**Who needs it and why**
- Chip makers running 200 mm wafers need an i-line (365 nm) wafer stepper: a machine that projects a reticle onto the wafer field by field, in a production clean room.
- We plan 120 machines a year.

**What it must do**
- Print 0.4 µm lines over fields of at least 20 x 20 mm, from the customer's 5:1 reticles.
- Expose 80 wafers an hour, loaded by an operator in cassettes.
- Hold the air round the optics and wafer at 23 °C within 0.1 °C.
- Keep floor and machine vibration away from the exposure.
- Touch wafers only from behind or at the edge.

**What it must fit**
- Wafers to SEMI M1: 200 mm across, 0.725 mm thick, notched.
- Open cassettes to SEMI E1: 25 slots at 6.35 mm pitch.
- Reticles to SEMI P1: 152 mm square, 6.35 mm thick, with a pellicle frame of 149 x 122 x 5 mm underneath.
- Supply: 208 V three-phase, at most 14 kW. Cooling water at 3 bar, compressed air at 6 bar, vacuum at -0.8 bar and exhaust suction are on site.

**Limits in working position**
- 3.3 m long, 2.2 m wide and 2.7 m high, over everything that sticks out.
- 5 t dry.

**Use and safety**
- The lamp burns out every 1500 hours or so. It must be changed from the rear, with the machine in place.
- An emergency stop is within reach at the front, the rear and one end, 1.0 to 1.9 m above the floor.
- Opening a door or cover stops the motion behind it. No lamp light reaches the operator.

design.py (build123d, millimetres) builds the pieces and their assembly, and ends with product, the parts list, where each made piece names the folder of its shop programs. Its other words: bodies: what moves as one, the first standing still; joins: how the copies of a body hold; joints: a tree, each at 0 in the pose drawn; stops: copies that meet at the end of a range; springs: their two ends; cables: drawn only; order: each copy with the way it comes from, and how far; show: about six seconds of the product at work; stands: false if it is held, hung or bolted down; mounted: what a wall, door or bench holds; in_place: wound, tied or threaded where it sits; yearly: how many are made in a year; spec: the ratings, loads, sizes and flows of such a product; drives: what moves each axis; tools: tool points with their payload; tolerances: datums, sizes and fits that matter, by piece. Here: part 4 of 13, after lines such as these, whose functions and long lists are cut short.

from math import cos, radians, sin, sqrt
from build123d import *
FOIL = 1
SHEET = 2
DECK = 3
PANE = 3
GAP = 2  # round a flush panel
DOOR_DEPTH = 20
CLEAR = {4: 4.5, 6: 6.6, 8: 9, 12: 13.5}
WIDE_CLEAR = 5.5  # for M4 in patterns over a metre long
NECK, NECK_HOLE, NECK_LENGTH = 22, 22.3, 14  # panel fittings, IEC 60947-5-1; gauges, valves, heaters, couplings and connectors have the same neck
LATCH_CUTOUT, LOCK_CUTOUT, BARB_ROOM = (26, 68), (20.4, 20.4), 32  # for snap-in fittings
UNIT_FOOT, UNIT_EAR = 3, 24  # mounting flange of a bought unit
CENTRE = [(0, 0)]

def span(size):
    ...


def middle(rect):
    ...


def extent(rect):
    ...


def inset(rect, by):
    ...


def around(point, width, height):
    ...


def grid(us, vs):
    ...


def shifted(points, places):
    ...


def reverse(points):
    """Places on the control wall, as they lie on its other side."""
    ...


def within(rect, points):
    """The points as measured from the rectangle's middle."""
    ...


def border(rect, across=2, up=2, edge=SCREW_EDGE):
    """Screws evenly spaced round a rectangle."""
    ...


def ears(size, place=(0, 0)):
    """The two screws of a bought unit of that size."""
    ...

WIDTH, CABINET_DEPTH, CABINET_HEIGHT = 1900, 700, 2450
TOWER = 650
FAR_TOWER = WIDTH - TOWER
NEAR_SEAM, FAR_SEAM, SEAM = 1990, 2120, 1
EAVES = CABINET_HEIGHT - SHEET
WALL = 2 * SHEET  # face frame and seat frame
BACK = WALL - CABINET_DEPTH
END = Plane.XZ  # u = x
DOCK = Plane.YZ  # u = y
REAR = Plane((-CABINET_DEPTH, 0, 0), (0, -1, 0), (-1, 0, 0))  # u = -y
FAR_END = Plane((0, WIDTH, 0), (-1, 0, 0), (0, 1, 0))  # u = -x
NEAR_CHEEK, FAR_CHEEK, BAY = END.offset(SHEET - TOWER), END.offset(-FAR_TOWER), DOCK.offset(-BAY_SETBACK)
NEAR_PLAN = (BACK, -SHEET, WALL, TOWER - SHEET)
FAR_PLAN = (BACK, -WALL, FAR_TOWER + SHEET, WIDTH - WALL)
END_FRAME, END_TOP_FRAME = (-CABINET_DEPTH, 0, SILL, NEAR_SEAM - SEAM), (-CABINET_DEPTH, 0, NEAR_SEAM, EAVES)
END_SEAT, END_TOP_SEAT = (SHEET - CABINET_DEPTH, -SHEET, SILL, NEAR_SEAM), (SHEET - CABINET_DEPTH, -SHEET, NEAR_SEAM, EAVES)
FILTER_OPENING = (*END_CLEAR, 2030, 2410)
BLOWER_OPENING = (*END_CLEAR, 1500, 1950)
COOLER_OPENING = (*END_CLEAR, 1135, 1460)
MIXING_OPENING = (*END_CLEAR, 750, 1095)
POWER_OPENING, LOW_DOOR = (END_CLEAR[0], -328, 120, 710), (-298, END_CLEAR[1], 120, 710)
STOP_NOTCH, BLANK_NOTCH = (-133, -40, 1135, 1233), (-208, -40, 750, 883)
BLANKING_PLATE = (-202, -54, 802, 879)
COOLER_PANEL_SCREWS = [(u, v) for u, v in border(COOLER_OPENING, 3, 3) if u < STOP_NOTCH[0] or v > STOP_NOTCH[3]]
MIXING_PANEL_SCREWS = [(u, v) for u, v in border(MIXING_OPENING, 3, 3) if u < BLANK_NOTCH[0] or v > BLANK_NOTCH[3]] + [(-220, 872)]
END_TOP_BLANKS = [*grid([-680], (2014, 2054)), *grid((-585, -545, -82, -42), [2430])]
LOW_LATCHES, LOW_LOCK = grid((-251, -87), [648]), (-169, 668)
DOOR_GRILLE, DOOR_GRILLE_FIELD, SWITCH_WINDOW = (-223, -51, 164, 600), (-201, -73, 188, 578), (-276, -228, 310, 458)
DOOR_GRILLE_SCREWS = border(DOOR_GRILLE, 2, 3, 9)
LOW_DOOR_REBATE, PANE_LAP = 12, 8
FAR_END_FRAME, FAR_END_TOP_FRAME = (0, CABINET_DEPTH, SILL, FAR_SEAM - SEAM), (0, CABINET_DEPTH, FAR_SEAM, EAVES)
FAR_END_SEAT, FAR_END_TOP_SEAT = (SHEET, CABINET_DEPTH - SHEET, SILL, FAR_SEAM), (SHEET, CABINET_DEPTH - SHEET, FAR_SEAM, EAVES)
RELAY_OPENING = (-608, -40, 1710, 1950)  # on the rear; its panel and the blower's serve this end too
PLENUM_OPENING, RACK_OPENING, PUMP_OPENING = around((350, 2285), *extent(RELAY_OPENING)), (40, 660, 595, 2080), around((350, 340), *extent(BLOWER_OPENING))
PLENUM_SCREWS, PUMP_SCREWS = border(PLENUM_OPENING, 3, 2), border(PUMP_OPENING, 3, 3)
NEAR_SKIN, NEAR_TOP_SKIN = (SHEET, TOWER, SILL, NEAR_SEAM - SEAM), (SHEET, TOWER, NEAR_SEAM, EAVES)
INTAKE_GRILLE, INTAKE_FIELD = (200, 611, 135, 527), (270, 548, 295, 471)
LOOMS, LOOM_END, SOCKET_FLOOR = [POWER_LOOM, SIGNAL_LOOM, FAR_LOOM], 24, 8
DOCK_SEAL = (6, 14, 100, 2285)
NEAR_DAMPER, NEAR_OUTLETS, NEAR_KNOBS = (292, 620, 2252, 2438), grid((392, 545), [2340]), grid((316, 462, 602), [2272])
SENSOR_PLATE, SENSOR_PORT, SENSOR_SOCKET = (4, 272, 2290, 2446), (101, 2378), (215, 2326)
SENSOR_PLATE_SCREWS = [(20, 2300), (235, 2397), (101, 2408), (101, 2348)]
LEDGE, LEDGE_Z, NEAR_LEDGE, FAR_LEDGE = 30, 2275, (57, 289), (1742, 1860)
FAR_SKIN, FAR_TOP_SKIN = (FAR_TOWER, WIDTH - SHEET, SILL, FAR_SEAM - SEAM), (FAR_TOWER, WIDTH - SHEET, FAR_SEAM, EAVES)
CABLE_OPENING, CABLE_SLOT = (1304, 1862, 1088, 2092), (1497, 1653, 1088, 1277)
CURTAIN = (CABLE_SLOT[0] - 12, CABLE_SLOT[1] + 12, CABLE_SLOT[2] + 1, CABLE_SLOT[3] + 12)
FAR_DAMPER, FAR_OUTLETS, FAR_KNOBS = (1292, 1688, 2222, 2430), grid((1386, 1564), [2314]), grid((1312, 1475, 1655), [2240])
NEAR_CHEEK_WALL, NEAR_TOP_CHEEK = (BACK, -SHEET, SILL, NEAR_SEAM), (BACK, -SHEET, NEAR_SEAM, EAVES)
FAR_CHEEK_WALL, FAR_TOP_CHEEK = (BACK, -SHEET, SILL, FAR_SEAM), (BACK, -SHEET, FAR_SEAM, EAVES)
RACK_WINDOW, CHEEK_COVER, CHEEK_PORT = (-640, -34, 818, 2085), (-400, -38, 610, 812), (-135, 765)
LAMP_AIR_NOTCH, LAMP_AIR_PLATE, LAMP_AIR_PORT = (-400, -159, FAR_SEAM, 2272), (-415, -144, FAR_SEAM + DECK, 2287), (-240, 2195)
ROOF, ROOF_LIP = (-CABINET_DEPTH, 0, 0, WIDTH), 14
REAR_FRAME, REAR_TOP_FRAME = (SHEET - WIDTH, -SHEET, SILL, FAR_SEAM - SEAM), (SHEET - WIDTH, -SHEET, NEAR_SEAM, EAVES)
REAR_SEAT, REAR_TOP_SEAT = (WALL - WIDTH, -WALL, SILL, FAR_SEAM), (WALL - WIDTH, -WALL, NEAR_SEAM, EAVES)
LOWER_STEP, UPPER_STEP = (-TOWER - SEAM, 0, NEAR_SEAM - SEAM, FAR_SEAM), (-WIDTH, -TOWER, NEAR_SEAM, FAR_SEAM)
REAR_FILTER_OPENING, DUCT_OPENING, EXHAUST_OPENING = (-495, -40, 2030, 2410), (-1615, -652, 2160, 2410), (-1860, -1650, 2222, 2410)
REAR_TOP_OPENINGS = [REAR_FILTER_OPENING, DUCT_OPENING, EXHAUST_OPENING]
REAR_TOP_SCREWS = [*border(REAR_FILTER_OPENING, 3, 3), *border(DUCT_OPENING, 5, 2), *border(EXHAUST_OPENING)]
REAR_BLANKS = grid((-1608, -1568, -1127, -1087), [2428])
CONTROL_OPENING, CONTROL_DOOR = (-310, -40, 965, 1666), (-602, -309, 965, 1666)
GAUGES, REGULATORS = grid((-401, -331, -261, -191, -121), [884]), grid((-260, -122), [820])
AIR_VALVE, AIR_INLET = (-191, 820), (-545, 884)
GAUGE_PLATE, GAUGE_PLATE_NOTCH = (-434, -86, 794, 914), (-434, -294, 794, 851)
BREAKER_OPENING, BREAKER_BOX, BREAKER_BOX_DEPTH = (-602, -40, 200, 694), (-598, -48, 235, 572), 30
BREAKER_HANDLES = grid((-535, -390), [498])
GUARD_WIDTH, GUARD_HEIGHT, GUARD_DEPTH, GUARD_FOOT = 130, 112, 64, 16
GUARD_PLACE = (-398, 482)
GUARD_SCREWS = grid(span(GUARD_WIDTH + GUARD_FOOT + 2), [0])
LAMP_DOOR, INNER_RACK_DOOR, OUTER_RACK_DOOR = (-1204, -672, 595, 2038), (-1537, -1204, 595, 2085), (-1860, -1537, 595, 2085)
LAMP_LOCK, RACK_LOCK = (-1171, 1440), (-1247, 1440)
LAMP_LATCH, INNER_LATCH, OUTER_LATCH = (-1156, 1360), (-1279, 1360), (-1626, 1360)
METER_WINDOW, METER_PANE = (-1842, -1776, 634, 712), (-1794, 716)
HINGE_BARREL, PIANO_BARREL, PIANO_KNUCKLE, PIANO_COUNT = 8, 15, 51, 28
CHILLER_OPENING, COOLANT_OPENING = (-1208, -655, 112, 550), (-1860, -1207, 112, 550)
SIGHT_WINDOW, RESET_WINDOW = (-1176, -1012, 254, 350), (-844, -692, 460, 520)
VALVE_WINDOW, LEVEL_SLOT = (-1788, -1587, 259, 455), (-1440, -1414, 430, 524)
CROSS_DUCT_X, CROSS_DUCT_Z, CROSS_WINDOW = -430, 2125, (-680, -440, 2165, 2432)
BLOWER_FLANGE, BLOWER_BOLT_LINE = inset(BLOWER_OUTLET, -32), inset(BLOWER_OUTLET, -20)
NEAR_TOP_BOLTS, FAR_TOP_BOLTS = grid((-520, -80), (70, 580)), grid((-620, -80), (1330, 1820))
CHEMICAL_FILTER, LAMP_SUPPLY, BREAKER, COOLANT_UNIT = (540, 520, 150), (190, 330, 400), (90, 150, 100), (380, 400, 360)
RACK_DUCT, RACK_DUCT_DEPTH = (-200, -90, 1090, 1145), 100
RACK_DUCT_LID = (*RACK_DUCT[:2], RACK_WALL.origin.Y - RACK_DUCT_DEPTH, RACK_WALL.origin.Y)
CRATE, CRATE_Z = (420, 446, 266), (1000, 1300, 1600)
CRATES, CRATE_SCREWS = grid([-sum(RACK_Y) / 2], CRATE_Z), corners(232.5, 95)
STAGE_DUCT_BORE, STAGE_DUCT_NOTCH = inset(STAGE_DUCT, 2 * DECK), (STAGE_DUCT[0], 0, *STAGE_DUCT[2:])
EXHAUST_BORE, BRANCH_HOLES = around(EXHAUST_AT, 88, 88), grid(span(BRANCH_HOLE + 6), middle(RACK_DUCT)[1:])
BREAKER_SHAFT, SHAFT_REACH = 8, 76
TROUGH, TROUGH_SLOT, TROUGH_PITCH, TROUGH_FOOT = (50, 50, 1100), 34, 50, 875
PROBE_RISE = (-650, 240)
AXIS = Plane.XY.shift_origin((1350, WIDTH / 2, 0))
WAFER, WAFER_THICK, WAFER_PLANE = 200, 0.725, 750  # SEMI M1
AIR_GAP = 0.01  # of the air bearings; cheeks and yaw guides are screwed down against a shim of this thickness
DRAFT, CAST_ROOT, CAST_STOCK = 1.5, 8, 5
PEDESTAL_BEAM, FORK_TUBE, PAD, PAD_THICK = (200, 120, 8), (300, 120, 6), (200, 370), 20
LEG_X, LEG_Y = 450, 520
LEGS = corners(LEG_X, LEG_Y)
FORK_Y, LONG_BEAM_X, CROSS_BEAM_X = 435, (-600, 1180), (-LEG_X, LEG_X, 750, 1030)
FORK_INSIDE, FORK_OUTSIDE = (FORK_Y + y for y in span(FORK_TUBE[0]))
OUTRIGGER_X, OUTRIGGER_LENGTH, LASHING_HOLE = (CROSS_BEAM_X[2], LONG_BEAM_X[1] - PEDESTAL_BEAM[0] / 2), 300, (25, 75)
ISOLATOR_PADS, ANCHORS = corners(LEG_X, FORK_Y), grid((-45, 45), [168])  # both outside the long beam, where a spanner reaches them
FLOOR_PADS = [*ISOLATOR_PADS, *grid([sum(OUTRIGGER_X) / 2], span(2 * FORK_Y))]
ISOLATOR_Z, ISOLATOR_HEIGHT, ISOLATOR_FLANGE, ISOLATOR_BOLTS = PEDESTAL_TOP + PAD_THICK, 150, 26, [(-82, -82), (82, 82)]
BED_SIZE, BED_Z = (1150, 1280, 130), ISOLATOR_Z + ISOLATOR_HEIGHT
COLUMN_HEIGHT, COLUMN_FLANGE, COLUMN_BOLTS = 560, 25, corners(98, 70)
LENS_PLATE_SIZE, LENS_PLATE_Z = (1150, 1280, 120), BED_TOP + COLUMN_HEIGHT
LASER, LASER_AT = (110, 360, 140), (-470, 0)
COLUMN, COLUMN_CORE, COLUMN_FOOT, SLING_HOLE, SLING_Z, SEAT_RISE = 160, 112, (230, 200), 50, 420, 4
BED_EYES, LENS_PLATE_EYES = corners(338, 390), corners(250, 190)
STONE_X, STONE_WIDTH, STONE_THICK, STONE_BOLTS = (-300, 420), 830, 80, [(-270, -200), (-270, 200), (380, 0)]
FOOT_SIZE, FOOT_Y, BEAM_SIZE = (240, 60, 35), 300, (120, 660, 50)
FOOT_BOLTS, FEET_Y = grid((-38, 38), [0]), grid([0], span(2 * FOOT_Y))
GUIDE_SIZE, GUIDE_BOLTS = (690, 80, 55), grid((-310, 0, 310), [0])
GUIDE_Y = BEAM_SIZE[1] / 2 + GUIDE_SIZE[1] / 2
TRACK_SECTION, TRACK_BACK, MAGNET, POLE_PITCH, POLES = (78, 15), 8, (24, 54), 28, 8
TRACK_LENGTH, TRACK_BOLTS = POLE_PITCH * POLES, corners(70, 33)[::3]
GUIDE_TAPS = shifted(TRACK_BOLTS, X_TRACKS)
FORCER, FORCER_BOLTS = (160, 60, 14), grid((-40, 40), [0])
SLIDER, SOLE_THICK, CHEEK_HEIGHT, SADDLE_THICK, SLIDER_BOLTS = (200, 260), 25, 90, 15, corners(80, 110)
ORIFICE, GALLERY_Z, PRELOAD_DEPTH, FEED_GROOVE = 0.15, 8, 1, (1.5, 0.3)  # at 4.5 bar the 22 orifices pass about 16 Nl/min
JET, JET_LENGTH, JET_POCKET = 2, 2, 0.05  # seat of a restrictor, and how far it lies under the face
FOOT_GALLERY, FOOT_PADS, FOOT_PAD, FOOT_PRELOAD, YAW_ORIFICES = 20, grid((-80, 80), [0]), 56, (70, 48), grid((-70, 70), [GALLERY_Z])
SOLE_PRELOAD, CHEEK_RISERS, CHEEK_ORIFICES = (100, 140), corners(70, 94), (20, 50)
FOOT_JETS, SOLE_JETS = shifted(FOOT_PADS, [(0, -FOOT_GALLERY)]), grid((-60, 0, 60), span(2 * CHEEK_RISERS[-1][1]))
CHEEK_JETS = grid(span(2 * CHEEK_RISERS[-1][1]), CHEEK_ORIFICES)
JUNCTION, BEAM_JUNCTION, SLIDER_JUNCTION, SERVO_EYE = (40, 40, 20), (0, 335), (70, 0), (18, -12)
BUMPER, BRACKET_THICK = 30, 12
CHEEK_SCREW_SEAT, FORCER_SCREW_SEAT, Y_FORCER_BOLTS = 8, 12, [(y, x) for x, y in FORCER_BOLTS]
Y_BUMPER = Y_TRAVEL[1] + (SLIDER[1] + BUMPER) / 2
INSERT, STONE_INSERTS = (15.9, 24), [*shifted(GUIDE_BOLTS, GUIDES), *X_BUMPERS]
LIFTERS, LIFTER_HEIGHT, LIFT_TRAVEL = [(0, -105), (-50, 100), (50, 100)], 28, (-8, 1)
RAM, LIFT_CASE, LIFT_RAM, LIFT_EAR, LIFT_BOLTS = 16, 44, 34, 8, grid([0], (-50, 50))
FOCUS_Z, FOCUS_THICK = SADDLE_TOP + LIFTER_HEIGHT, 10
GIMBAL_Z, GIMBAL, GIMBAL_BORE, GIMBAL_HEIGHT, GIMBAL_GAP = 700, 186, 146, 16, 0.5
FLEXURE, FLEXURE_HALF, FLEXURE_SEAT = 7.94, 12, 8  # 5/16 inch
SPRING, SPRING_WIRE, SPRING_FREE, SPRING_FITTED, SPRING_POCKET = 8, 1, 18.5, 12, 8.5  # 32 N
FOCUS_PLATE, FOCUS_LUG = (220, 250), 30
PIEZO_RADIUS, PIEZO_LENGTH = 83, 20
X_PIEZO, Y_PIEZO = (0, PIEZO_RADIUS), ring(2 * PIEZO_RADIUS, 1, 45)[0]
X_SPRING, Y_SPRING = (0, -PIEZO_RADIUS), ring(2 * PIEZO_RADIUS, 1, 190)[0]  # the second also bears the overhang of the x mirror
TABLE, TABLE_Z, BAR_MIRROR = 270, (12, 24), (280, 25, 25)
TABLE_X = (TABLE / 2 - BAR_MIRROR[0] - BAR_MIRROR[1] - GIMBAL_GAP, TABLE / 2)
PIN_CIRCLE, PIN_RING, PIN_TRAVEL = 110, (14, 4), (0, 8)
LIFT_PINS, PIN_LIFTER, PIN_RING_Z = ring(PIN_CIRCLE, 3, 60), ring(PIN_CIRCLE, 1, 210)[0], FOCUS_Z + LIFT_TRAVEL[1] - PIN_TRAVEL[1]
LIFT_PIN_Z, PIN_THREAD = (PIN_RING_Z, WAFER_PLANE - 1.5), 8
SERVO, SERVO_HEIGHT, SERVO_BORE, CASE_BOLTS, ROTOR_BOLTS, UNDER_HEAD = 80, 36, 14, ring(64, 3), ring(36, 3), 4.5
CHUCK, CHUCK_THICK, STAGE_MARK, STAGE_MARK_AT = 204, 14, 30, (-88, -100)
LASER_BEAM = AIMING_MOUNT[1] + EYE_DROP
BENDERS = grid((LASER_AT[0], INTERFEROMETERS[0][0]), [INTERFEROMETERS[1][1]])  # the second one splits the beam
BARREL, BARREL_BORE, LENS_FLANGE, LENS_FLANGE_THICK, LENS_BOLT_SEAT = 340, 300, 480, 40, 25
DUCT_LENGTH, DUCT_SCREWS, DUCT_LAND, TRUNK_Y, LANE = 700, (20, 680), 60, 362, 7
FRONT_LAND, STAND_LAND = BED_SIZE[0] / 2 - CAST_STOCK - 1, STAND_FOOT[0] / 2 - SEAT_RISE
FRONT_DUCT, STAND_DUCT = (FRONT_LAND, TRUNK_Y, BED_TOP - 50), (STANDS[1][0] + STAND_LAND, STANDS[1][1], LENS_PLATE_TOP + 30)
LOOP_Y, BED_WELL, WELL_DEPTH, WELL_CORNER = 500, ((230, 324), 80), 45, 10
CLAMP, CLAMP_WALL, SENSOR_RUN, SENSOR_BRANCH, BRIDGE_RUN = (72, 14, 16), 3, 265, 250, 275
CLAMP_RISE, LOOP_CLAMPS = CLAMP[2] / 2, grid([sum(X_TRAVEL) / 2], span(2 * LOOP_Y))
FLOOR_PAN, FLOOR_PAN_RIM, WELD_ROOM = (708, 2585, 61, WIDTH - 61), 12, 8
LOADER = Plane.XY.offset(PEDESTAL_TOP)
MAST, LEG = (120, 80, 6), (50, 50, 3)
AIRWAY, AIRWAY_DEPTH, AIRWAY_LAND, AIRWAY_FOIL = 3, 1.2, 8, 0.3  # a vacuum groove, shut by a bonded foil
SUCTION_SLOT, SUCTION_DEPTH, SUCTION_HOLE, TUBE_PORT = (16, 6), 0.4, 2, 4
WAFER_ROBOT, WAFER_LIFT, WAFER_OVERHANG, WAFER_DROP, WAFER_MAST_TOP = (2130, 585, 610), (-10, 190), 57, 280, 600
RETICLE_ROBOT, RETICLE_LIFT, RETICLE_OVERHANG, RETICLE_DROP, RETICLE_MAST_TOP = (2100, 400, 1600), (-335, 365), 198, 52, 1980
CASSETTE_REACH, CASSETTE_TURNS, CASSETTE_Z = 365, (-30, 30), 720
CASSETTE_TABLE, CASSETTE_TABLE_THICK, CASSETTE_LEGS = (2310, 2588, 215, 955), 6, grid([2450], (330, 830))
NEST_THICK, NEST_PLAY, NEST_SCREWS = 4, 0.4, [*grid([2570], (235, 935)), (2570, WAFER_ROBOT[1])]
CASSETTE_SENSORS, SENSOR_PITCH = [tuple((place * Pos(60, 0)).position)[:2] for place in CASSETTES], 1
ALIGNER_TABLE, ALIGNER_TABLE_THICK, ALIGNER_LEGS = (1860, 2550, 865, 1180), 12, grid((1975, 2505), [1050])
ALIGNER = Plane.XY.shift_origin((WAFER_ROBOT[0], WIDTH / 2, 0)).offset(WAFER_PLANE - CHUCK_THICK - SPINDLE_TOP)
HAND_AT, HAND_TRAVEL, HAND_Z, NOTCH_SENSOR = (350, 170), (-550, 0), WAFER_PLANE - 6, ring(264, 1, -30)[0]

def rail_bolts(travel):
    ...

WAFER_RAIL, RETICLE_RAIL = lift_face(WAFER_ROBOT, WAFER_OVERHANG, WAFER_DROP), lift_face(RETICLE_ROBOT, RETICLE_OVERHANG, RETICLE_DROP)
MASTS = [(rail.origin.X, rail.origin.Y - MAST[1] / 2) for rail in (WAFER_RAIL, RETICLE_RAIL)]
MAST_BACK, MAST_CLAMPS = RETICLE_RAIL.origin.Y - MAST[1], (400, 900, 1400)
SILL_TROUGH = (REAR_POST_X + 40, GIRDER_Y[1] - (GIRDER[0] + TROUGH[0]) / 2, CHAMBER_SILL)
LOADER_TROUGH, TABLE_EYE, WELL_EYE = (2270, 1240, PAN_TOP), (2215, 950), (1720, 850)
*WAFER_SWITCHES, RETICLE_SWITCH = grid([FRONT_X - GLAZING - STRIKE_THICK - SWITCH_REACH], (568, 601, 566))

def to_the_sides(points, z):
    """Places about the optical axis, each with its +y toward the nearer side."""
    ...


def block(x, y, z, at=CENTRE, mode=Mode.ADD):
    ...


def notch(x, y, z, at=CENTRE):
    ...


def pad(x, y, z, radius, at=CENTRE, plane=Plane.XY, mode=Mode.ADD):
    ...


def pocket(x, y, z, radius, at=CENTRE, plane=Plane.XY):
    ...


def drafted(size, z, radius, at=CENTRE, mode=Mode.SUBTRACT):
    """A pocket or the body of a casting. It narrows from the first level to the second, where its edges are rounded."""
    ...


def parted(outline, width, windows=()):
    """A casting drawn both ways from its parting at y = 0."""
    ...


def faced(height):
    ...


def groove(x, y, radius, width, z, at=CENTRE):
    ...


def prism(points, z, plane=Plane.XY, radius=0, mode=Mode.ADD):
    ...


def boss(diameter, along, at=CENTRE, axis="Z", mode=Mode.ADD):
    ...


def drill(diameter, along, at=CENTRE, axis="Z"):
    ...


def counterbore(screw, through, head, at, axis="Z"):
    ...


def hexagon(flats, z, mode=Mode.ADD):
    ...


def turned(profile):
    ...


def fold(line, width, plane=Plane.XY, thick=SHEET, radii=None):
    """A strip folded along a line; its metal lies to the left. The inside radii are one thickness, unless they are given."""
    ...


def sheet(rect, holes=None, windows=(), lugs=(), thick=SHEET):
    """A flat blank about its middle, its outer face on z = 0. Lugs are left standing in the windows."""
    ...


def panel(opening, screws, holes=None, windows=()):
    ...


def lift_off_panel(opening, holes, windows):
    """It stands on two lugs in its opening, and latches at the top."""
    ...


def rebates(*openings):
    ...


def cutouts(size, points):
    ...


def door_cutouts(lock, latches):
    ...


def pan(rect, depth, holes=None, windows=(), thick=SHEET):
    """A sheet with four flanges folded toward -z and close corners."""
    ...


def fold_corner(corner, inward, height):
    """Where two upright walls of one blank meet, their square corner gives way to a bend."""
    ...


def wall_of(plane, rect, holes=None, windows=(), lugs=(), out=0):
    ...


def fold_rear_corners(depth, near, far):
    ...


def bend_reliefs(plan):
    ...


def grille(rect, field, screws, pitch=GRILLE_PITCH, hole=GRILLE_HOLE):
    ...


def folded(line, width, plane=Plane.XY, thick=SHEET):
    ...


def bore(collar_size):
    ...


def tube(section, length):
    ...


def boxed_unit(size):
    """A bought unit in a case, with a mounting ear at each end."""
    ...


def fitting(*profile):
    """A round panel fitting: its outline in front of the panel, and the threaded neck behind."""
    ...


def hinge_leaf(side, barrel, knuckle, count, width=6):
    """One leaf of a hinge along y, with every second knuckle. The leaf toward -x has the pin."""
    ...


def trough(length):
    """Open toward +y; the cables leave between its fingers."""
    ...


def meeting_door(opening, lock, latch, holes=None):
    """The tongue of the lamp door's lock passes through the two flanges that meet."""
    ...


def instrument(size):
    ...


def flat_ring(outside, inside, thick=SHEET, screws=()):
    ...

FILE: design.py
def make_rack_duct():
    width, height = extent(RACK_DUCT)
    with BuildPart() as piece:
        add(pan(RACK_DUCT, RACK_DUCT_DEPTH))
        notch(width, (height / 2 - WALL, height / 2), (-RACK_DUCT_DEPTH, 0))
    return piece.part


def make_rack_duct_lid():
    return sheet(RACK_DUCT_LID, {bore(75): [middle(RACK_DUCT_LID)]})


def make_foil_elbow():
    rise, bend = 30, 44
    with BuildPart() as piece:
        with BuildSketch(Plane.XY.offset(rise)) as section:
            Circle(40)
            Circle(37, mode=Mode.SUBTRACT)
        revolve(axis=Axis((0, -bend, rise), (1, 0, 0)), revolution_arc=90)
        extrude(section.sketch, amount=-rise)
    return piece.part


def make_card_crate():
    depth, width, height = CRATE
    with BuildPart() as piece:
        block(width, height, (-depth, 0))
        block(482.6, height, (0, UNIT_FOOT))
        block(4, 200, (UNIT_FOOT, 14), grid(range(-200, 201, 40), [0]))
        drill(CLEAR[6], (0, UNIT_FOOT), CRATE_SCREWS)
    return piece.part


def make_outer_rack_door():
    return pan(inset(OUTER_RACK_DOOR, GAP), DOOR_DEPTH, None, [METER_WINDOW, around(OUTER_LATCH, *LATCH_CUTOUT)])


def make_inner_rack_door():
    return meeting_door(INNER_RACK_DOOR, RACK_LOCK, INNER_LATCH)


def make_slim_hinge_frame_leaf():
    return hinge_leaf(-1, HINGE_BARREL, PIANO_KNUCKLE, PIANO_COUNT)


def make_slim_hinge_door_leaf():
    return hinge_leaf(1, HINGE_BARREL, PIANO_KNUCKLE, PIANO_COUNT)


def pane(window):
    return sheet(inset(window, -PANE_LAP), thick=PANE)


# ---- Cabinet: top section


def make_near_top_floor():
    return sheet(NEAR_PLAN, {6: NEAR_TOP_BOLTS, NECK_HOLE: [PROBE_RISE]}, [inset(BLOWER_FLANGE, -WALL), STAGE_DUCT_BORE, *bend_reliefs(NEAR_PLAN)], thick=DECK)


def make_rear_top_seat_frame():
    with BuildPart() as piece:
        wall_of(REAR, REAR_TOP_SEAT, {4: [*REAR_TOP_SCREWS, *REAR_BLANKS]}, [*rebates(*REAR_TOP_OPENINGS), UPPER_STEP], out=-SHEET)
        wall_of(END, END_TOP_SEAT, {4: [*border(FILTER_OPENING, 3, 3), *END_TOP_BLANKS]}, rebates(FILTER_OPENING), out=-SHEET)
        wall_of(FAR_END, FAR_END_TOP_SEAT, {4: PLENUM_SCREWS}, rebates(PLENUM_OPENING), out=-SHEET)
        fold_rear_corners(SHEET, END_TOP_SEAT, FAR_END_TOP_SEAT)
    return piece.part


def make_far_top_floor():
    return sheet(FAR_PLAN, {6: FAR_TOP_BOLTS}, [EXHAUST_BORE, *bend_reliefs(FAR_PLAN)], thick=DECK)


def make_filter_deck():
    air = around(middle(NEAR_PLAN), CHEMICAL_FILTER[0] - 40, CHEMICAL_FILTER[1] - 40)
    return sheet(NEAR_PLAN, {6: ears(CHEMICAL_FILTER, middle(NEAR_PLAN)), NECK_HOLE: [PROBE_RISE]}, [air, STAGE_DUCT_BORE, *bend_reliefs(NEAR_PLAN)], thick=DECK)


def make_lamp_air_plate():
    return sheet(LAMP_AIR_PLATE, {100: [LAMP_AIR_PORT]})


def make_cross_duct():
    return folded([(BACK - CROSS_DUCT_X, 0), (0, 0), (0, EAVES - CROSS_DUCT_Z)], (0, FAR_TOWER - TOWER))


def make_rear_top_frame():
    with BuildPart() as piece:
        wall_of(REAR, REAR_TOP_FRAME, {CLEAR[4]: REAR_BLANKS}, [*REAR_TOP_OPENINGS, UPPER_STEP])
        wall_of(END, END_TOP_FRAME, {CLEAR[4]: END_TOP_BLANKS}, [FILTER_OPENING])
        wall_of(FAR_END, FAR_END_TOP_FRAME, None, [PLENUM_OPENING])
        fold_rear_corners(0, END_TOP_FRAME, FAR_END_TOP_FRAME)
    return piece.part


def make_near_top_skin():
    with BuildPart() as piece:
        wall_of(DOCK, NEAR_TOP_SKIN, {bore(125): NEAR_OUTLETS, 4: [*NEAR_KNOBS, *SENSOR_PLATE_SCREWS], NECK_HOLE: [SENSOR_PORT, SENSOR_SOCKET]})
        wall_of(NEAR_CHEEK, NEAR_TOP_CHEEK, None, [CROSS_WINDOW])
        fold_corner((0, TOWER), (-1, -1), NEAR_TOP_SKIN[2:])
    return piece.part


def make_far_top_skin():
    with BuildPart() as piece:
        wall_of(DOCK, FAR_TOP_SKIN, {bore(150): FAR_OUTLETS, 4: FAR_KNOBS})
        wall_of(FAR_CHEEK, FAR_TOP_CHEEK, None, [CROSS_WINDOW, LAMP_AIR_NOTCH])
        fold_corner((0, FAR_TOWER), (-1, 1), FAR_TOP_SKIN[2:])
    return piece.part


def make_cabinet_roof():
    front, lip = CABINET_DEPTH / 2, FAR_TOWER - TOWER - 2 * SEAM
    with BuildPart() as piece:
        add(sheet(ROOF))
        notch((front - 2 * WALL, front), FAR_TOWER - TOWER, (-SHEET, 0))
        fold([(front, -ROOF_LIP), (front, 0), (0, 0)], lip, Plane.XZ)
    return piece.part


def ledge(ends):
    return folded([(LEDGE, 0), (0, 0), (0, -LEDGE)], (0, ends[1] - ends[0]))


def make_near_ledge():
    return ledge(NEAR_LEDGE)


def make_far_ledge():
    return ledge(FAR_LEDGE)


def make_chemical_filter():
    with BuildPart() as piece:
        add(boxed_unit(CHEMICAL_FILTER))
        for face in (0, CHEMICAL_FILTER[2] - 6):
            notch(CHEMICAL_FILTER[0] - 40, CHEMICAL_FILTER[1] - 40, (face, face + 6))
    return piece.part


def make_near_outlet_plate():
    return sheet(NEAR_DAMPER, {bore(125): NEAR_OUTLETS, CLEAR[4]: NEAR_KNOBS})


def make_far_outlet_plate():
    return sheet(FAR_DAMPER, {bore(150): FAR_OUTLETS, CLEAR[4]: FAR_KNOBS})


def make_thumb_screw():
    with BuildPart() as piece:
        turned([(0, -8), (2, -8), (2, 0), (4, 0), (4, 12), (6, 12), (6, 18), (0, 18)])
    return piece.part


def make_sensor_plate():
    return sheet(SENSOR_PLATE, {CLEAR[4]: SENSOR_PLATE_SCREWS, NECK_HOLE: [SENSOR_PORT, SENSOR_SOCKET]})


def make_probe_gland():
    return fitting((20, 0), (20, 3), (12, 5))


def make_loom_gland():
    with BuildPart() as piece:
        add(fitting((13, 0), (13, 20), (10, LOOM_END)))
        hexagon(27, (0, 5))
    return piece.part


def make_dock_seal():
    return sheet(DOCK_SEAL)


# ---- Cabinet: gauges, ports and controls


def make_gauge_plate():
    return sheet(GAUGE_PLATE, {NECK_HOLE: [*GAUGES, *REGULATORS, AIR_VALVE]}, [GAUGE_PLATE_NOTCH])


def make_pressure_gauge():
    with BuildPart() as piece:
        add(fitting((29, 0), (29, 7), (27, 10), (24, 10), (24, 5)))
        prism([(-2, -4), (2, -6), (10, 16)], (5, 6))
        with PolarLocations(20, 10, -45, 300):
            Box(5, 1, 5.6, align=(Align.CENTER, Align.CENTER, Align.MIN))
    return piece.part


def make_air_regulator():
    return fitting((22, 0), (22, 9), (17, 9), (17, 38), (14, 42))


def make_air_valve():
    return fitting((14, 0), (14, 6), (5, 6), (5, 36), (23, 38), (23, 48), (14, 50))


def make_bulkhead_union():
    with BuildPart() as piece:
        add(fitting((17, 0), (17, 2), (10, 2), (10, 16)))
        hexagon(27, (2, 10))
        drill(10, (-NECK_LENGTH, 16))
    return piece.part


def make_blanking_plug():
    return fitting((17, 0), (15, 3))


def make_water_coupling():
    with BuildPart() as piece:
        add(fitting((19, 0), (19, 14), (16, 14), (16, 110)))
        drill(14, (-NECK_LENGTH, 110))
    return piece.part


def make_breaker_cover():
    return panel(BREAKER_OPENING, border(BREAKER_OPENING), None, [inset(BREAKER_BOX, 20)])


def make_breaker_hood():
    return pan(BREAKER_BOX, BREAKER_BOX_DEPTH, {NECK_HOLE: BREAKER_HANDLES, 4: shifted(GUARD_SCREWS, [GUARD_PLACE])})


def make_breaker_escutcheon():
    with BuildPart() as piece:
        pad(104, 84, (0, 8), 5)
        boss(NECK, (-NECK_LENGTH, 0))
        drill(1.5 * BREAKER_SHAFT, (-NECK_LENGTH, 8))
    return piece.part


def make_breaker_handle():
    with BuildPart() as piece:
        turned([(0, 8.1), (24, 8.1), (20, 44), (0, 44)])
        pad((0, 48), 18, (20, 42), 6)
        block(BREAKER_SHAFT, BREAKER_SHAFT, (-SHAFT_REACH, 20))
    return piece.part


def make_handle_guard():
    half = GUARD_WIDTH / 2 - SHEET
    foot = GUARD_WIDTH / 2 + GUARD_FOOT
    with BuildPart() as piece:
        fold([(-foot, 0), (-half, 0), (-half, GUARD_DEPTH), (half, GUARD_DEPTH), (half, 0), (foot, 0)], GUARD_HEIGHT, Plane.XZ)
        drill(CLEAR[4], (0, SHEET), GUARD_SCREWS)
    return piece.part


# ---- Cabinet: panels


def make_relay_panel():
    return panel(RELAY_OPENING, border(RELAY_OPENING, 3, 2))


def make_control_panel():
    return panel(CONTROL_OPENING, border(CONTROL_OPENING, 2, 3))


def make_chiller_panel():
    return panel(CHILLER_OPENING, border(CHILLER_OPENING), None, [SIGHT_WINDOW, RESET_WINDOW])


def make_sight_pane():
    """A second one stands upright behind the hour meter's window."""
    return pane(SIGHT_WINDOW)


def make_coolant_panel():
    return panel(COOLANT_OPENING, border(COOLANT_OPENING, 3, 2), None, [VALVE_WINDOW, LEVEL_SLOT])


def make_rear_filter_panel():
    return panel(REAR_FILTER_OPENING, border(REAR_FILTER_OPENING, 3, 3))


def make_duct_panel():
    return panel(DUCT_OPENING, border(DUCT_OPENING, 5, 2))


def make_exhaust_panel():
    return panel(EXHAUST_OPENING, border(EXHAUST_OPENING), {bore(150): [middle(EXHAUST_OPENING)]})


def make_cable_curtain():
    slit = around(middle(CABLE_SLOT), SHEET, extent(CABLE_SLOT)[1] - 20)
    return sheet(CURTAIN, None, [slit])


def make_cable_panel():
    return panel(CABLE_OPENING, border(CABLE_OPENING, 2, 6), None, [CABLE_SLOT])


def make_cheek_cover():
    return sheet(CHEEK_COVER, {CLEAR[4]: border(CHEEK_COVER), bore(50): [CHEEK_PORT]})


def make_intake_grille():
    return grille(INTAKE_GRILLE, INTAKE_FIELD, border(INTAKE_GRILLE, 3, 3), 16, 13)


def make_rack_panel():
    return sheet(inset(RACK_OPENING, GAP), {WIDE_CLEAR: border(RACK_OPENING, 2, 4)})


def make_filter_panel():
    return panel(FILTER_OPENING, border(FILTER_OPENING, 3, 3))


def make_blower_panel():
    return panel(BLOWER_OPENING, border(BLOWER_OPENING, 3, 3))


def make_cooler_panel():
    return panel(COOLER_OPENING, COOLER_PANEL_SCREWS, None, [STOP_NOTCH])


def make_mixing_panel():
    return panel(MIXING_OPENING, MIXING_PANEL_SCREWS, None, [BLANK_NOTCH])


def make_blanking_plate():
    return sheet(BLANKING_PLATE, {CLEAR[4]: border(BLANKING_PLATE)})


def make_power_panel():
    return panel(POWER_OPENING, border(POWER_OPENING, 3, 3))


def make_low_door():
    windows = [inset(DOOR_GRILLE_FIELD, -4), SWITCH_WINDOW, *door_cutouts(LOW_LOCK, LOW_LATCHES)]
    return lift_off_panel(LOW_DOOR, {4: DOOR_GRILLE_SCREWS}, windows)


def make_door_grille():
    return grille(DOOR_GRILLE, DOOR_GRILLE_FIELD, DOOR_GRILLE_SCREWS)


def make_switch_pane():
    return pane(SWITCH_WINDOW)


# ---- Pedestal, isolators and bed


def make_pedestal_pad():
    """It bears on both webs of the long beam."""
    return sheet(around((0, 0), *PAD), {14: ANCHORS, 12: shifted(ISOLATOR_BOLTS, [(0, LEG_Y - FORK_Y)])}, thick=PAD_THICK)


def make_long_beam():
    """Open at both ends, for the forks of a lift truck."""
    return tube(FORK_TUBE, LONG_BEAM_X[1] - LONG_BEAM_X[0])


def make_cross_beam():
    return tube(PEDESTAL_BEAM, 2 * FORK_INSIDE)


def make_outrigger():
    with BuildPart() as piece:
        add(tube(PEDESTAL_BEAM, OUTRIGGER_LENGTH))
        drill(12, PEDESTAL_BEAM[0], [LASHING_HOLE], "X")
    return piece.part


def make_floor_pan():
    """It closes the chamber from below without touching it. Pads, masts and legs stand through it on the beams."""
    pads = cutouts(PAD, shifted(ISOLATOR_PADS, [(AXIS.origin.X, AXIS.origin.Y)]))
    windows = [inset(rect, -WELD_ROOM) for rect in pads + cutouts(MAST[:2], MASTS) + cutouts(LEG[:2], ALIGNER_LEGS + CASSETTE_LEGS)]
    anchors = [tuple((place * Pos(*point)).position)[:2] for place in to_the_sides(FLOOR_PADS[4:], 0) for point in ANCHORS]  # for a socket wrench
    sill = (FLOOR_PAN[0], SILL_TROUGH[0] + TROUGH[2] + WALL, SILL_TROUGH[1] - TROUGH[0] / 2 - WALL, FLOOR_PAN[3])
    with BuildPart() as piece:
        add(pan(FLOOR_PAN, FLOOR_PAN_RIM, {24: anchors}, windows))
        notch(*extent(sill), (-FLOOR_PAN_RIM, 0), within(FLOOR_PAN, [middle(sill)]))
    return piece.part


def mast(top, rail, travel, clamps=()):
    with BuildPart() as piece:
        add(tube(MAST, top - LOADER.origin.Z))
        drill(6, (0, MAST[1] / 2), [(x, z + rail.origin.Z - LOADER.origin.Z) for z, x in rail_bolts(travel)], "Y")
        for z in clamps:
            drill(6, (-MAST[1] / 2, 0), [(0, z - LOADER.origin.Z)], "Y")
    return piece.part


def make_wafer_mast():
    return mast(WAFER_MAST_TOP, WAFER_RAIL, WAFER_LIFT)


def make_reticle_mast():
    return mast(RETICLE_MAST_TOP, RETICLE_RAIL, RETICLE_LIFT, MAST_CLAMPS)


def make_aligner_table():
    taps = shifted([*LIFT_BOLTS, NOTCH_SENSOR, *shifted(rail_bolts(HAND_TRAVEL), [HAND_AT])], [(ALIGNER.origin.X, ALIGNER.origin.Y)])
    return sheet(ALIGNER_TABLE, {6: taps, 40: [TABLE_EYE]}, thick=ALIGNER_TABLE_THICK)


def make_table_leg():
    return tube(LEG, CASSETTE_Z - CASSETTE_TABLE_THICK - LOADER.origin.Z)


def make_cassette_table():
    return sheet(CASSETTE_TABLE, {12: CASSETTE_SENSORS, 4: NEST_SCREWS + WAFER_SWITCHES}, thick=CASSETTE_TABLE_THICK)


def make_isolator():
    with BuildPart() as piece:
        turned([(0, 0), (85, 0), (85, 95), (70, 100), (78, 110), (70, 120), (55, 122), (55, ISOLATOR_HEIGHT), (0, ISOLATOR_HEIGHT)])
        for z in (0, ISOLATOR_HEIGHT - ISOLATOR_FLANGE):
            pad(PAD[0], PAD[0], (z, z + ISOLATOR_FLANGE), 10)
        drill(CLEAR[12], (0, ISOLATOR_HEIGHT), ISOLATOR_BOLTS)
    return piece.part

def duct_land(floor, height, screw):
    """A milled seat for the front duct, with its tapped hole."""
    notch((FRONT_LAND, BED_SIZE[0]), DUCT_LAND, (0, height), [(0, TRUNK_Y)])
    drill(6, (FRONT_LAND - 14, FRONT_LAND), [(TRUNK_Y, FRONT_DUCT[2] + screw - floor)], "X")


def bed_as_cast():
    *plan, height = BED_SIZE
    cells = (-CAST_STOCK, height - 30)
    with BuildPart() as piece:
        drafted(plan, (height + CAST_STOCK, -CAST_STOCK), 30, mode=Mode.ADD)
        drafted((200, 235), cells, 20, grid(range(-225, 226, 225), (-260, 0, 260)))
        drafted((194, 235), cells, 20, grid((-447, 447), (-260, 0, 260)))
        drafted((200, 206), cells, 20, grid(range(-225, 226, 225), (-506, 506)))
        drafted(None, cells, 88, LEGS)
    return piece.part


def make_bed_casting():
    height = BED_SIZE[2]
    with BuildPart() as piece:
        add(bed_as_cast())
        faced(height)
        drill(12, (0, 24), shifted(ISOLATOR_BOLTS, LEGS))
        drill(12, (height - 23, height), [*shifted(COLUMN_BOLTS, LEGS), *STONE_BOLTS])
        drill(8, (BED_SIZE[2] - 18, BED_SIZE[2]), BENDERS[:1])
        drill(6, (height - 14, height), [*ears(LASER, LASER_AT), *LOOP_CLAMPS])
        pocket(*BED_WELL, (height - WELL_DEPTH, height), WELL_CORNER, grid([0], span(2 * LOOP_Y)))
        duct_land(BED_Z, height, DUCT_SCREWS[0])
        drill(16, (height - 32, height), BED_EYES)
    return piece.part


def make_body_duct():
    with BuildPart() as piece:
        trough(DUCT_LENGTH)
        drill(CLEAR[6], (0, FOIL), grid([0], DUCT_SCREWS), "Y")
    return piece.part


def make_cable_clamp():
    """Drawn shut; the cables pass along y."""
    length, width, height = CLAMP
    with BuildPart() as piece:
        pad(length, (0, height), width, 3, plane=Plane.XZ)
        pocket(length - 2 * CLAMP_WALL, (CLAMP_RISE - 3.5, CLAMP_RISE + 3.5), width, 1, plane=Plane.XZ)
        boss(6, (-8, 0))
    return piece.part


def make_laser_head():
    with BuildPart() as piece:
        add(boxed_unit(LASER))
        boss(30, (0, LASER[1] / 2 + 5), [(0, LASER_BEAM)], "Y")
    return piece.part


# ---- Wafer stage: a beam on air feet runs in x, a slider round it in y


def make_stage_stone():
    with BuildPart() as piece:
        block(STONE_X, STONE_WIDTH, (0, STONE_THICK))
        counterbore(12, (0, STONE_THICK), (COLUMN_FLANGE, STONE_THICK), STONE_BOLTS)
        drill(INSERT[0] + 0.1, (STONE_THICK - INSERT[1] - 1, STONE_THICK), STONE_INSERTS)
    return piece.part


def make_stone_insert():
    with BuildPart() as piece:
        boss(INSERT[0], (-INSERT[1], 0))
        drill(8, (4 - INSERT[1], 0))
    return piece.part


def make_yaw_guide():
    length, width, height = GUIDE_SIZE
    with BuildPart() as piece:
        block(length, width, (0, height))
        counterbore(8, (0, height), (15, height), GUIDE_BOLTS)
        drill(6, (height - 18, height), GUIDE_TAPS)
    return piece.part


def make_motor_track():
    width, height = TRACK_SECTION
    with BuildPart() as piece:
        block(TRACK_LENGTH, width, (0, TRACK_BACK))
        with Locations((0, 0, TRACK_BACK)), GridLocations(POLE_PITCH, 0, POLES, 1):
            Box(*MAGNET, height - TRACK_BACK, align=(Align.CENTER, Align.CENTER, Align.MIN))
        drill(CLEAR[6], (0, TRACK_BACK), TRACK_BOLTS)
    return piece.part


def make_stage_bumper():
    with BuildPart() as piece:
        turned([(0, -10), (4, -10), (4, 0), (BUMPER / 2, 0), (BUMPER / 2, BUMPER), (0, BUMPER)])
    return piece.part


def make_air_foot():
    length, width, height = FOOT_SIZE
    with BuildPart() as piece:
        block(length, width, (AIR_GAP, height))
        pocket(*FOOT_PRELOAD, (0, PRELOAD_DEPTH), 8)
        groove(FOOT_PAD, 2 * FOOT_GALLERY, 6, FEED_GROOVE[0], (0, FEED_GROOVE[1]), FOOT_PADS)
        drill(TUBE_PORT, (FOOT_PADS[0][0] - TUBE_PORT, length / 2), [(-FOOT_GALLERY, GALLERY_Z)], "X")  # air
        drill(JET, (0, GALLERY_Z), FOOT_JETS)
        drill(JET, (-width / 2, -FOOT_GALLERY), YAW_ORIFICES, "Y")  # toward the yaw guide
        drill(TUBE_PORT, (-TUBE_PORT, length / 2), [(FOOT_GALLERY, GALLERY_Z)], "X")  # vacuum
        drill(AIRWAY, (0, GALLERY_Z), [(0, FOOT_GALLERY)])
        drill(6, (height - 20, height), FOOT_BOLTS)
    return piece.part


def make_restrictor():
    return flat_ring(JET - 0.03, ORIFICE, JET_LENGTH)


def make_slider_sole():
    edge, (x, y) = SLIDER[0] / 2, CHEEK_RISERS[-1]
    with BuildPart() as piece:
        block(*SLIDER, (AIR_GAP, SOLE_THICK))
        pocket(*SOLE_PRELOAD, (0, PRELOAD_DEPTH), 12)
        drill(TUBE_PORT, (-x - TUBE_PORT, edge), grid((-y, y), [GALLERY_Z]), "X")  # air
        drill(JET, (0, GALLERY_Z), SOLE_JETS)
        drill(AIRWAY, (GALLERY_Z, SOLE_THICK), CHEEK_RISERS)
        drill(TUBE_PORT, (-TUBE_PORT, edge), [(0, GALLERY_Z)], "X")  # vacuum
        drill(AIRWAY, (0, GALLERY_Z))
        drill(6, (SOLE_THICK - 15, SOLE_THICK), SLIDER_BOLTS)
    return piece.part


def make_stage_beam():
    with BuildPart() as piece:
        block(*BEAM_SIZE[:2], (0, BEAM_SIZE[2]))
        drill(30, BEAM_SIZE[1], [(0, BEAM_SIZE[2] / 2)], "Y")
        drill(CLEAR[6], (0, BEAM_SIZE[2]), shifted(FOOT_BOLTS, FEET_Y))
    return piece.part


def make_motor_forcer():
    with BuildPart() as piece:
        pad(FORCER[0], FORCER[1], (-FORCER[2], 0), 6)
        drill(6, (-11, 0), FORCER_BOLTS)
    return piece.part


def make_forcer_bracket():
    with BuildPart() as piece:
        pad(BEAM_SIZE[0] - 4, (Y_BUMPER - FOOT_Y - 13, GUIDE_Y - FOOT_Y + 30), (0, BRACKET_THICK), 6)
        drill(CLEAR[6], (0, BRACKET_THICK), [*FOOT_BOLTS, *shifted(FORCER_BOLTS, [(0, GUIDE_Y - FOOT_Y)])])
        drill(8, (0, BRACKET_THICK), [(0, Y_BUMPER - FOOT_Y)])
        drill(6, (0, BRACKET_THICK), [(0, BEAM_JUNCTION[1] - FOOT_Y)])
    return piece.part


def make_slider_cheek():
    with BuildPart() as piece:
        block((BEAM_SIZE[0] / 2 + AIR_GAP, SLIDER[0] / 2), SLIDER[1], (0, CHEEK_HEIGHT))
        drill(CLEAR[6], (0, CHEEK_HEIGHT), SLIDER_BOLTS[2:])
        drill(24, (0, CHEEK_HEIGHT), grid([SLIDER_BOLTS[2][0]], range(-70, 71, 35)))
        drill(5, (0, CHEEK_ORIFICES[1] + 4), CHEEK_RISERS[2:])
        drill(JET, (0, CHEEK_RISERS[2][0]), CHEEK_JETS, "X")
    return piece.part


def make_slider_saddle():
    with BuildPart() as piece:
        block(*SLIDER, (0, SADDLE_THICK))
        counterbore(6, (0, SADDLE_THICK), (CHEEK_SCREW_SEAT, SADDLE_THICK), SLIDER_BOLTS)
        counterbore(6, (0, SADDLE_THICK), (FORCER_SCREW_SEAT, SADDLE_THICK), Y_FORCER_BOLTS)
        drill(6, (0, SADDLE_THICK), [*LIFTERS, PIN_LIFTER, SLIDER_JUNCTION])
    return piece.part


# ---- Fine stage: focus, two tilts and theta


def make_lifter_case():
    with BuildPart() as piece:
        turned([(0, -10), (3, -10), (3, 0), (20, 0), (20, 18), (0, 18)])
        notch(RAM + 0.1, RAM + 0.1, (3, 18))
    return piece.part


def make_lifter_ram():
    with BuildPart() as piece:
        block(RAM, RAM, (11, LIFTER_HEIGHT))
        drill(4, (LIFTER_HEIGHT - 10, LIFTER_HEIGHT))
    return piece.part


def make_focus_plate():
    lug, pivot = (GIMBAL / 2 + GIMBAL_GAP, FOCUS_PLATE[0] / 2), GIMBAL_Z - FOCUS_Z
    with BuildPart() as piece:
        pad(*FOCUS_PLATE, (0, FOCUS_THICK), 30)
        block(lug[1] - lug[0], FOCUS_LUG, (0, pivot + GIMBAL_HEIGHT / 2), grid(span(sum(lug)), [0]))
        drill(FLEXURE_SEAT, 2 * lug[1], [(0, pivot)], "X")
        drill(PIN_CIRCLE + 26, (0, FOCUS_THICK))
        drill(9, (0, FOCUS_THICK), [Y_PIEZO])
        drill(10, (0, FOCUS_THICK), [X_PIEZO])
        drill(SPRING_POCKET, (pivot - GIMBAL_HEIGHT / 2 - SPRING_FITTED, FOCUS_THICK), [X_SPRING])
        counterbore(4, (0, FOCUS_THICK), (UNDER_HEAD, FOCUS_THICK), LIFTERS)
    return piece.part


def make_wafer_table():
    under = -GIMBAL_HEIGHT / 2 - 1
    with BuildPart() as piece:
        boss(GIMBAL_BORE - 2 * GIMBAL_GAP, (under, TABLE_Z[0]))
        notch(6, GIMBAL, (under, TABLE_Z[0]), grid(span(GIMBAL_BORE), [0]))
        pad(TABLE_X, BAR_MIRROR[0], TABLE_Z, 5)
        drill(SERVO + 1, (0, TABLE_Z[1]))
        drill(TUBE_PORT, (under, 0))  # vacuum to the chuck, by the hollow shaft
        drill(9, (under, 0), [SERVO_EYE])
        counterbore(4, (under, 0), (under, -UNDER_HEAD), CASE_BOLTS)
        drill(10, (under, TABLE_Z[1]), [*LIFT_PINS, *LIFTERS])
        drill(6, TABLE_Z, [STAGE_MARK_AT])
        for ends in ((-GIMBAL / 2, FLEXURE_HALF + 3 - GIMBAL_BORE / 2), (GIMBAL_BORE / 2 - FLEXURE_HALF - 3, GIMBAL / 2)):
            drill(FLEXURE_SEAT, ends, CENTRE, "Y")
    return piece.part


def make_servo_case():
    with BuildPart() as piece:
        turned([(0, 0), (SERVO / 2, 0), (SERVO / 2, 30), (SERVO / 2 - 2, 32), (25.05, 32), (25.05, 20), (0, 20)])
        drill(4, (0, 10), CASE_BOLTS)
        drill(SERVO_BORE, (0, SERVO_HEIGHT))
    return piece.part


def make_servo_rotor():
    with BuildPart() as piece:
        boss(50, (20.05, SERVO_HEIGHT))
        drill(4, (SERVO_HEIGHT - 10, SERVO_HEIGHT), ROTOR_BOLTS)
        drill(SERVO_BORE, (0, SERVO_HEIGHT))
    return piece.part


def make_gimbal_ring():
    with BuildPart() as piece:
        boss(GIMBAL, GIMBAL_HEIGHT)
        drill(GIMBAL_BORE, GIMBAL_HEIGHT)
        for axis in "XY":
            drill(FLEXURE_SEAT, GIMBAL, CENTRE, axis)
        drill(SPRING_POCKET, (TABLE_Z[0] - SPRING_FITTED, GIMBAL_HEIGHT / 2), [Y_SPRING])
        drill(10, GIMBAL_HEIGHT, [Y_PIEZO])
    return piece.part


def make_flexure_half():
    """Crossed leaf springs join the tongues of two halves without play or rubbing; the leaves are left out"""
    tongue = FLEXURE_HALF - 2
    with BuildPart() as piece:
        boss(5, (-tongue - GIMBAL_GAP + 0.05, tongue))
        notch(FLEXURE, (-FLEXURE, 0.3), 2 * FLEXURE_HALF)
        add(flat_ring(FLEXURE, 5.05, tongue))
        boss(FLEXURE, (tongue, FLEXURE_HALF))
    return piece.part


def make_preload_spring():
    """It keeps a table on the tip of its piezo screw."""
    return flat_ring(SPRING, SPRING - 2 * SPRING_WIRE, SPRING_FITTED)


def make_piezo_case():
    with BuildPart() as piece:
        boss(10, (-PIEZO_LENGTH, -3))
        drill(4.4, (-12, -3))
    return piece.part


def make_piezo_tip():
    with BuildPart() as piece:
        boss(4, (-9, 0))
    return piece.part


def make_bar_mirror():
    """The second y interferometer takes over on the way to the microscope and the hand, so that no beam is ever lost."""
    with BuildPart() as piece:
        block(BAR_MIRROR[0], (-BAR_MIRROR[1], 0), (0, BAR_MIRROR[2]))
    return piece.part


def make_stage_mark():
    """A quartz plate with alignment marks and a pinhole over a photodiode, level with the wafer's face."""
    top = WAFER_PLANE + WAFER_THICK - GIMBAL_Z - TABLE_Z[1]
    with BuildPart() as piece:
        instrument((STAGE_MARK, STAGE_MARK, top - 3))
        boss(STAGE_MARK - 4, (top - 3, top))
    return piece.part


def make_lift_pin():
    """The three are levelled by their threads, and set with thread lock."""
    with BuildPart() as piece:
        boss(4, (0, LIFT_PIN_Z[1] - LIFT_PIN_Z[0]))
        chamfer(piece.edges().filter_by(GeomType.CIRCLE), 0.4)
    return piece.part


def make_pin_ring():
    width, thick = PIN_RING
    with BuildPart() as piece:
        add(flat_ring(PIN_CIRCLE + width, PIN_CIRCLE - width, thick, [PIN_LIFTER]))
        drill(4, (0, thick), LIFT_PINS)
    return piece.part


def make_wafer_chuck():
    with BuildPart() as piece:
        boss(CHUCK, (0, CHUCK_THICK))
        with BuildSketch(Plane.XY.offset(CHUCK_THICK)):  # vacuum grooves
            for radius in (95, 80, 66, 44, 30):
                Circle(radius + 1)
                Circle(radius - 1, mode=Mode.SUBTRACT)
            Rectangle(2, 190)
        extrude(amount=-0.5, mode=Mode.SUBTRACT)
        drill(3, (0, CHUCK_THICK))
        drill(10, (0, CHUCK_THICK), LIFT_PINS)
        counterbore(4, (0, CHUCK_THICK), (UNDER_HEAD, CHUCK_THICK), ROTOR_BOLTS)
    return piece.part


def make_wafer():
    with BuildPart() as piece:
        boss(WAFER, (0, WAFER_THICK))
        prism([(WAFER / 2 - 1, 0), (WAFER / 2 + 1, -2), (WAFER / 2 + 1, 2)], (0, WAFER_THICK), mode=Mode.SUBTRACT)
    return piece.part


# ---- Columns, lens plate and sensors


def column_as_cast():
    """Without its core."""
    (foot, depth), shaft = (size / 2 for size in COLUMN_FOOT), COLUMN / 2
    low, high = COLUMN_FLANGE + SEAT_RISE, COLUMN_HEIGHT - COLUMN_FLANGE - SEAT_RISE
    side = [(foot, -CAST_STOCK), (foot, low), (shaft, low), (shaft, high), (foot, high), (foot, COLUMN_HEIGHT + CAST_STOCK)]
    with BuildPart() as piece:
        parted([*side, *reverse(side)[::-1]], 2 * depth)
        waist = [(shaft, low), (2 * depth, low - 5), (2 * depth, high + 5), (shaft, high)]
        for points in (waist, reverse(waist)[::-1]):
            prism(points, 2 * foot, Plane.YZ, CAST_ROOT, Mode.SUBTRACT)
    return piece.part


def column_seats():
    """The bays that are milled for the screws' heads."""
    inner, outer = COLUMN / 2 + 7, COLUMN_FOOT[0] / 2 + 5
    return [(*x, COLUMN_FLANGE, COLUMN_HEIGHT - COLUMN_FLANGE) for x in ((inner, outer), (-outer, -inner))]


def make_column():
    with BuildPart() as piece:
        add(column_as_cast())
        faced(COLUMN_HEIGHT)
        pocket(COLUMN_CORE, COLUMN_CORE, (0, COLUMN_HEIGHT), 12)
        for seat in column_seats():
            notch(seat[:2], COLUMN_FOOT[1], seat[2:])
        drill(CLEAR[12], (0, COLUMN_HEIGHT), COLUMN_BOLTS)
        drill(SLING_HOLE, COLUMN, [(0, SLING_Z)], "Y")
    return piece.part


def lens_plate_as_cast():
    *plan, height = LENS_PLATE_SIZE
    cells = (height + CAST_STOCK, 30)
    with BuildPart() as piece:
        drafted(plan, (-CAST_STOCK, cells[0]), 30, mode=Mode.ADD)
        drafted((196, 236), cells, 20, grid(range(-444, 445, 222), (-490, 490)))
        drafted((250, 210), cells, 20, grid([420], (-235, 0, 235)))
        drafted((250, 180), cells, 20, [(-420, 0)])
        drafted((250, 100), cells, 20, grid([-420], (-295, 295)))
        drafted((320, 80), cells, 20, grid([0], (-305, 305)))
        drafted(None, (cells[0], -CAST_STOCK - 2 * CAST_ROOT), BARREL / 2 - CAST_STOCK)
    return piece.part
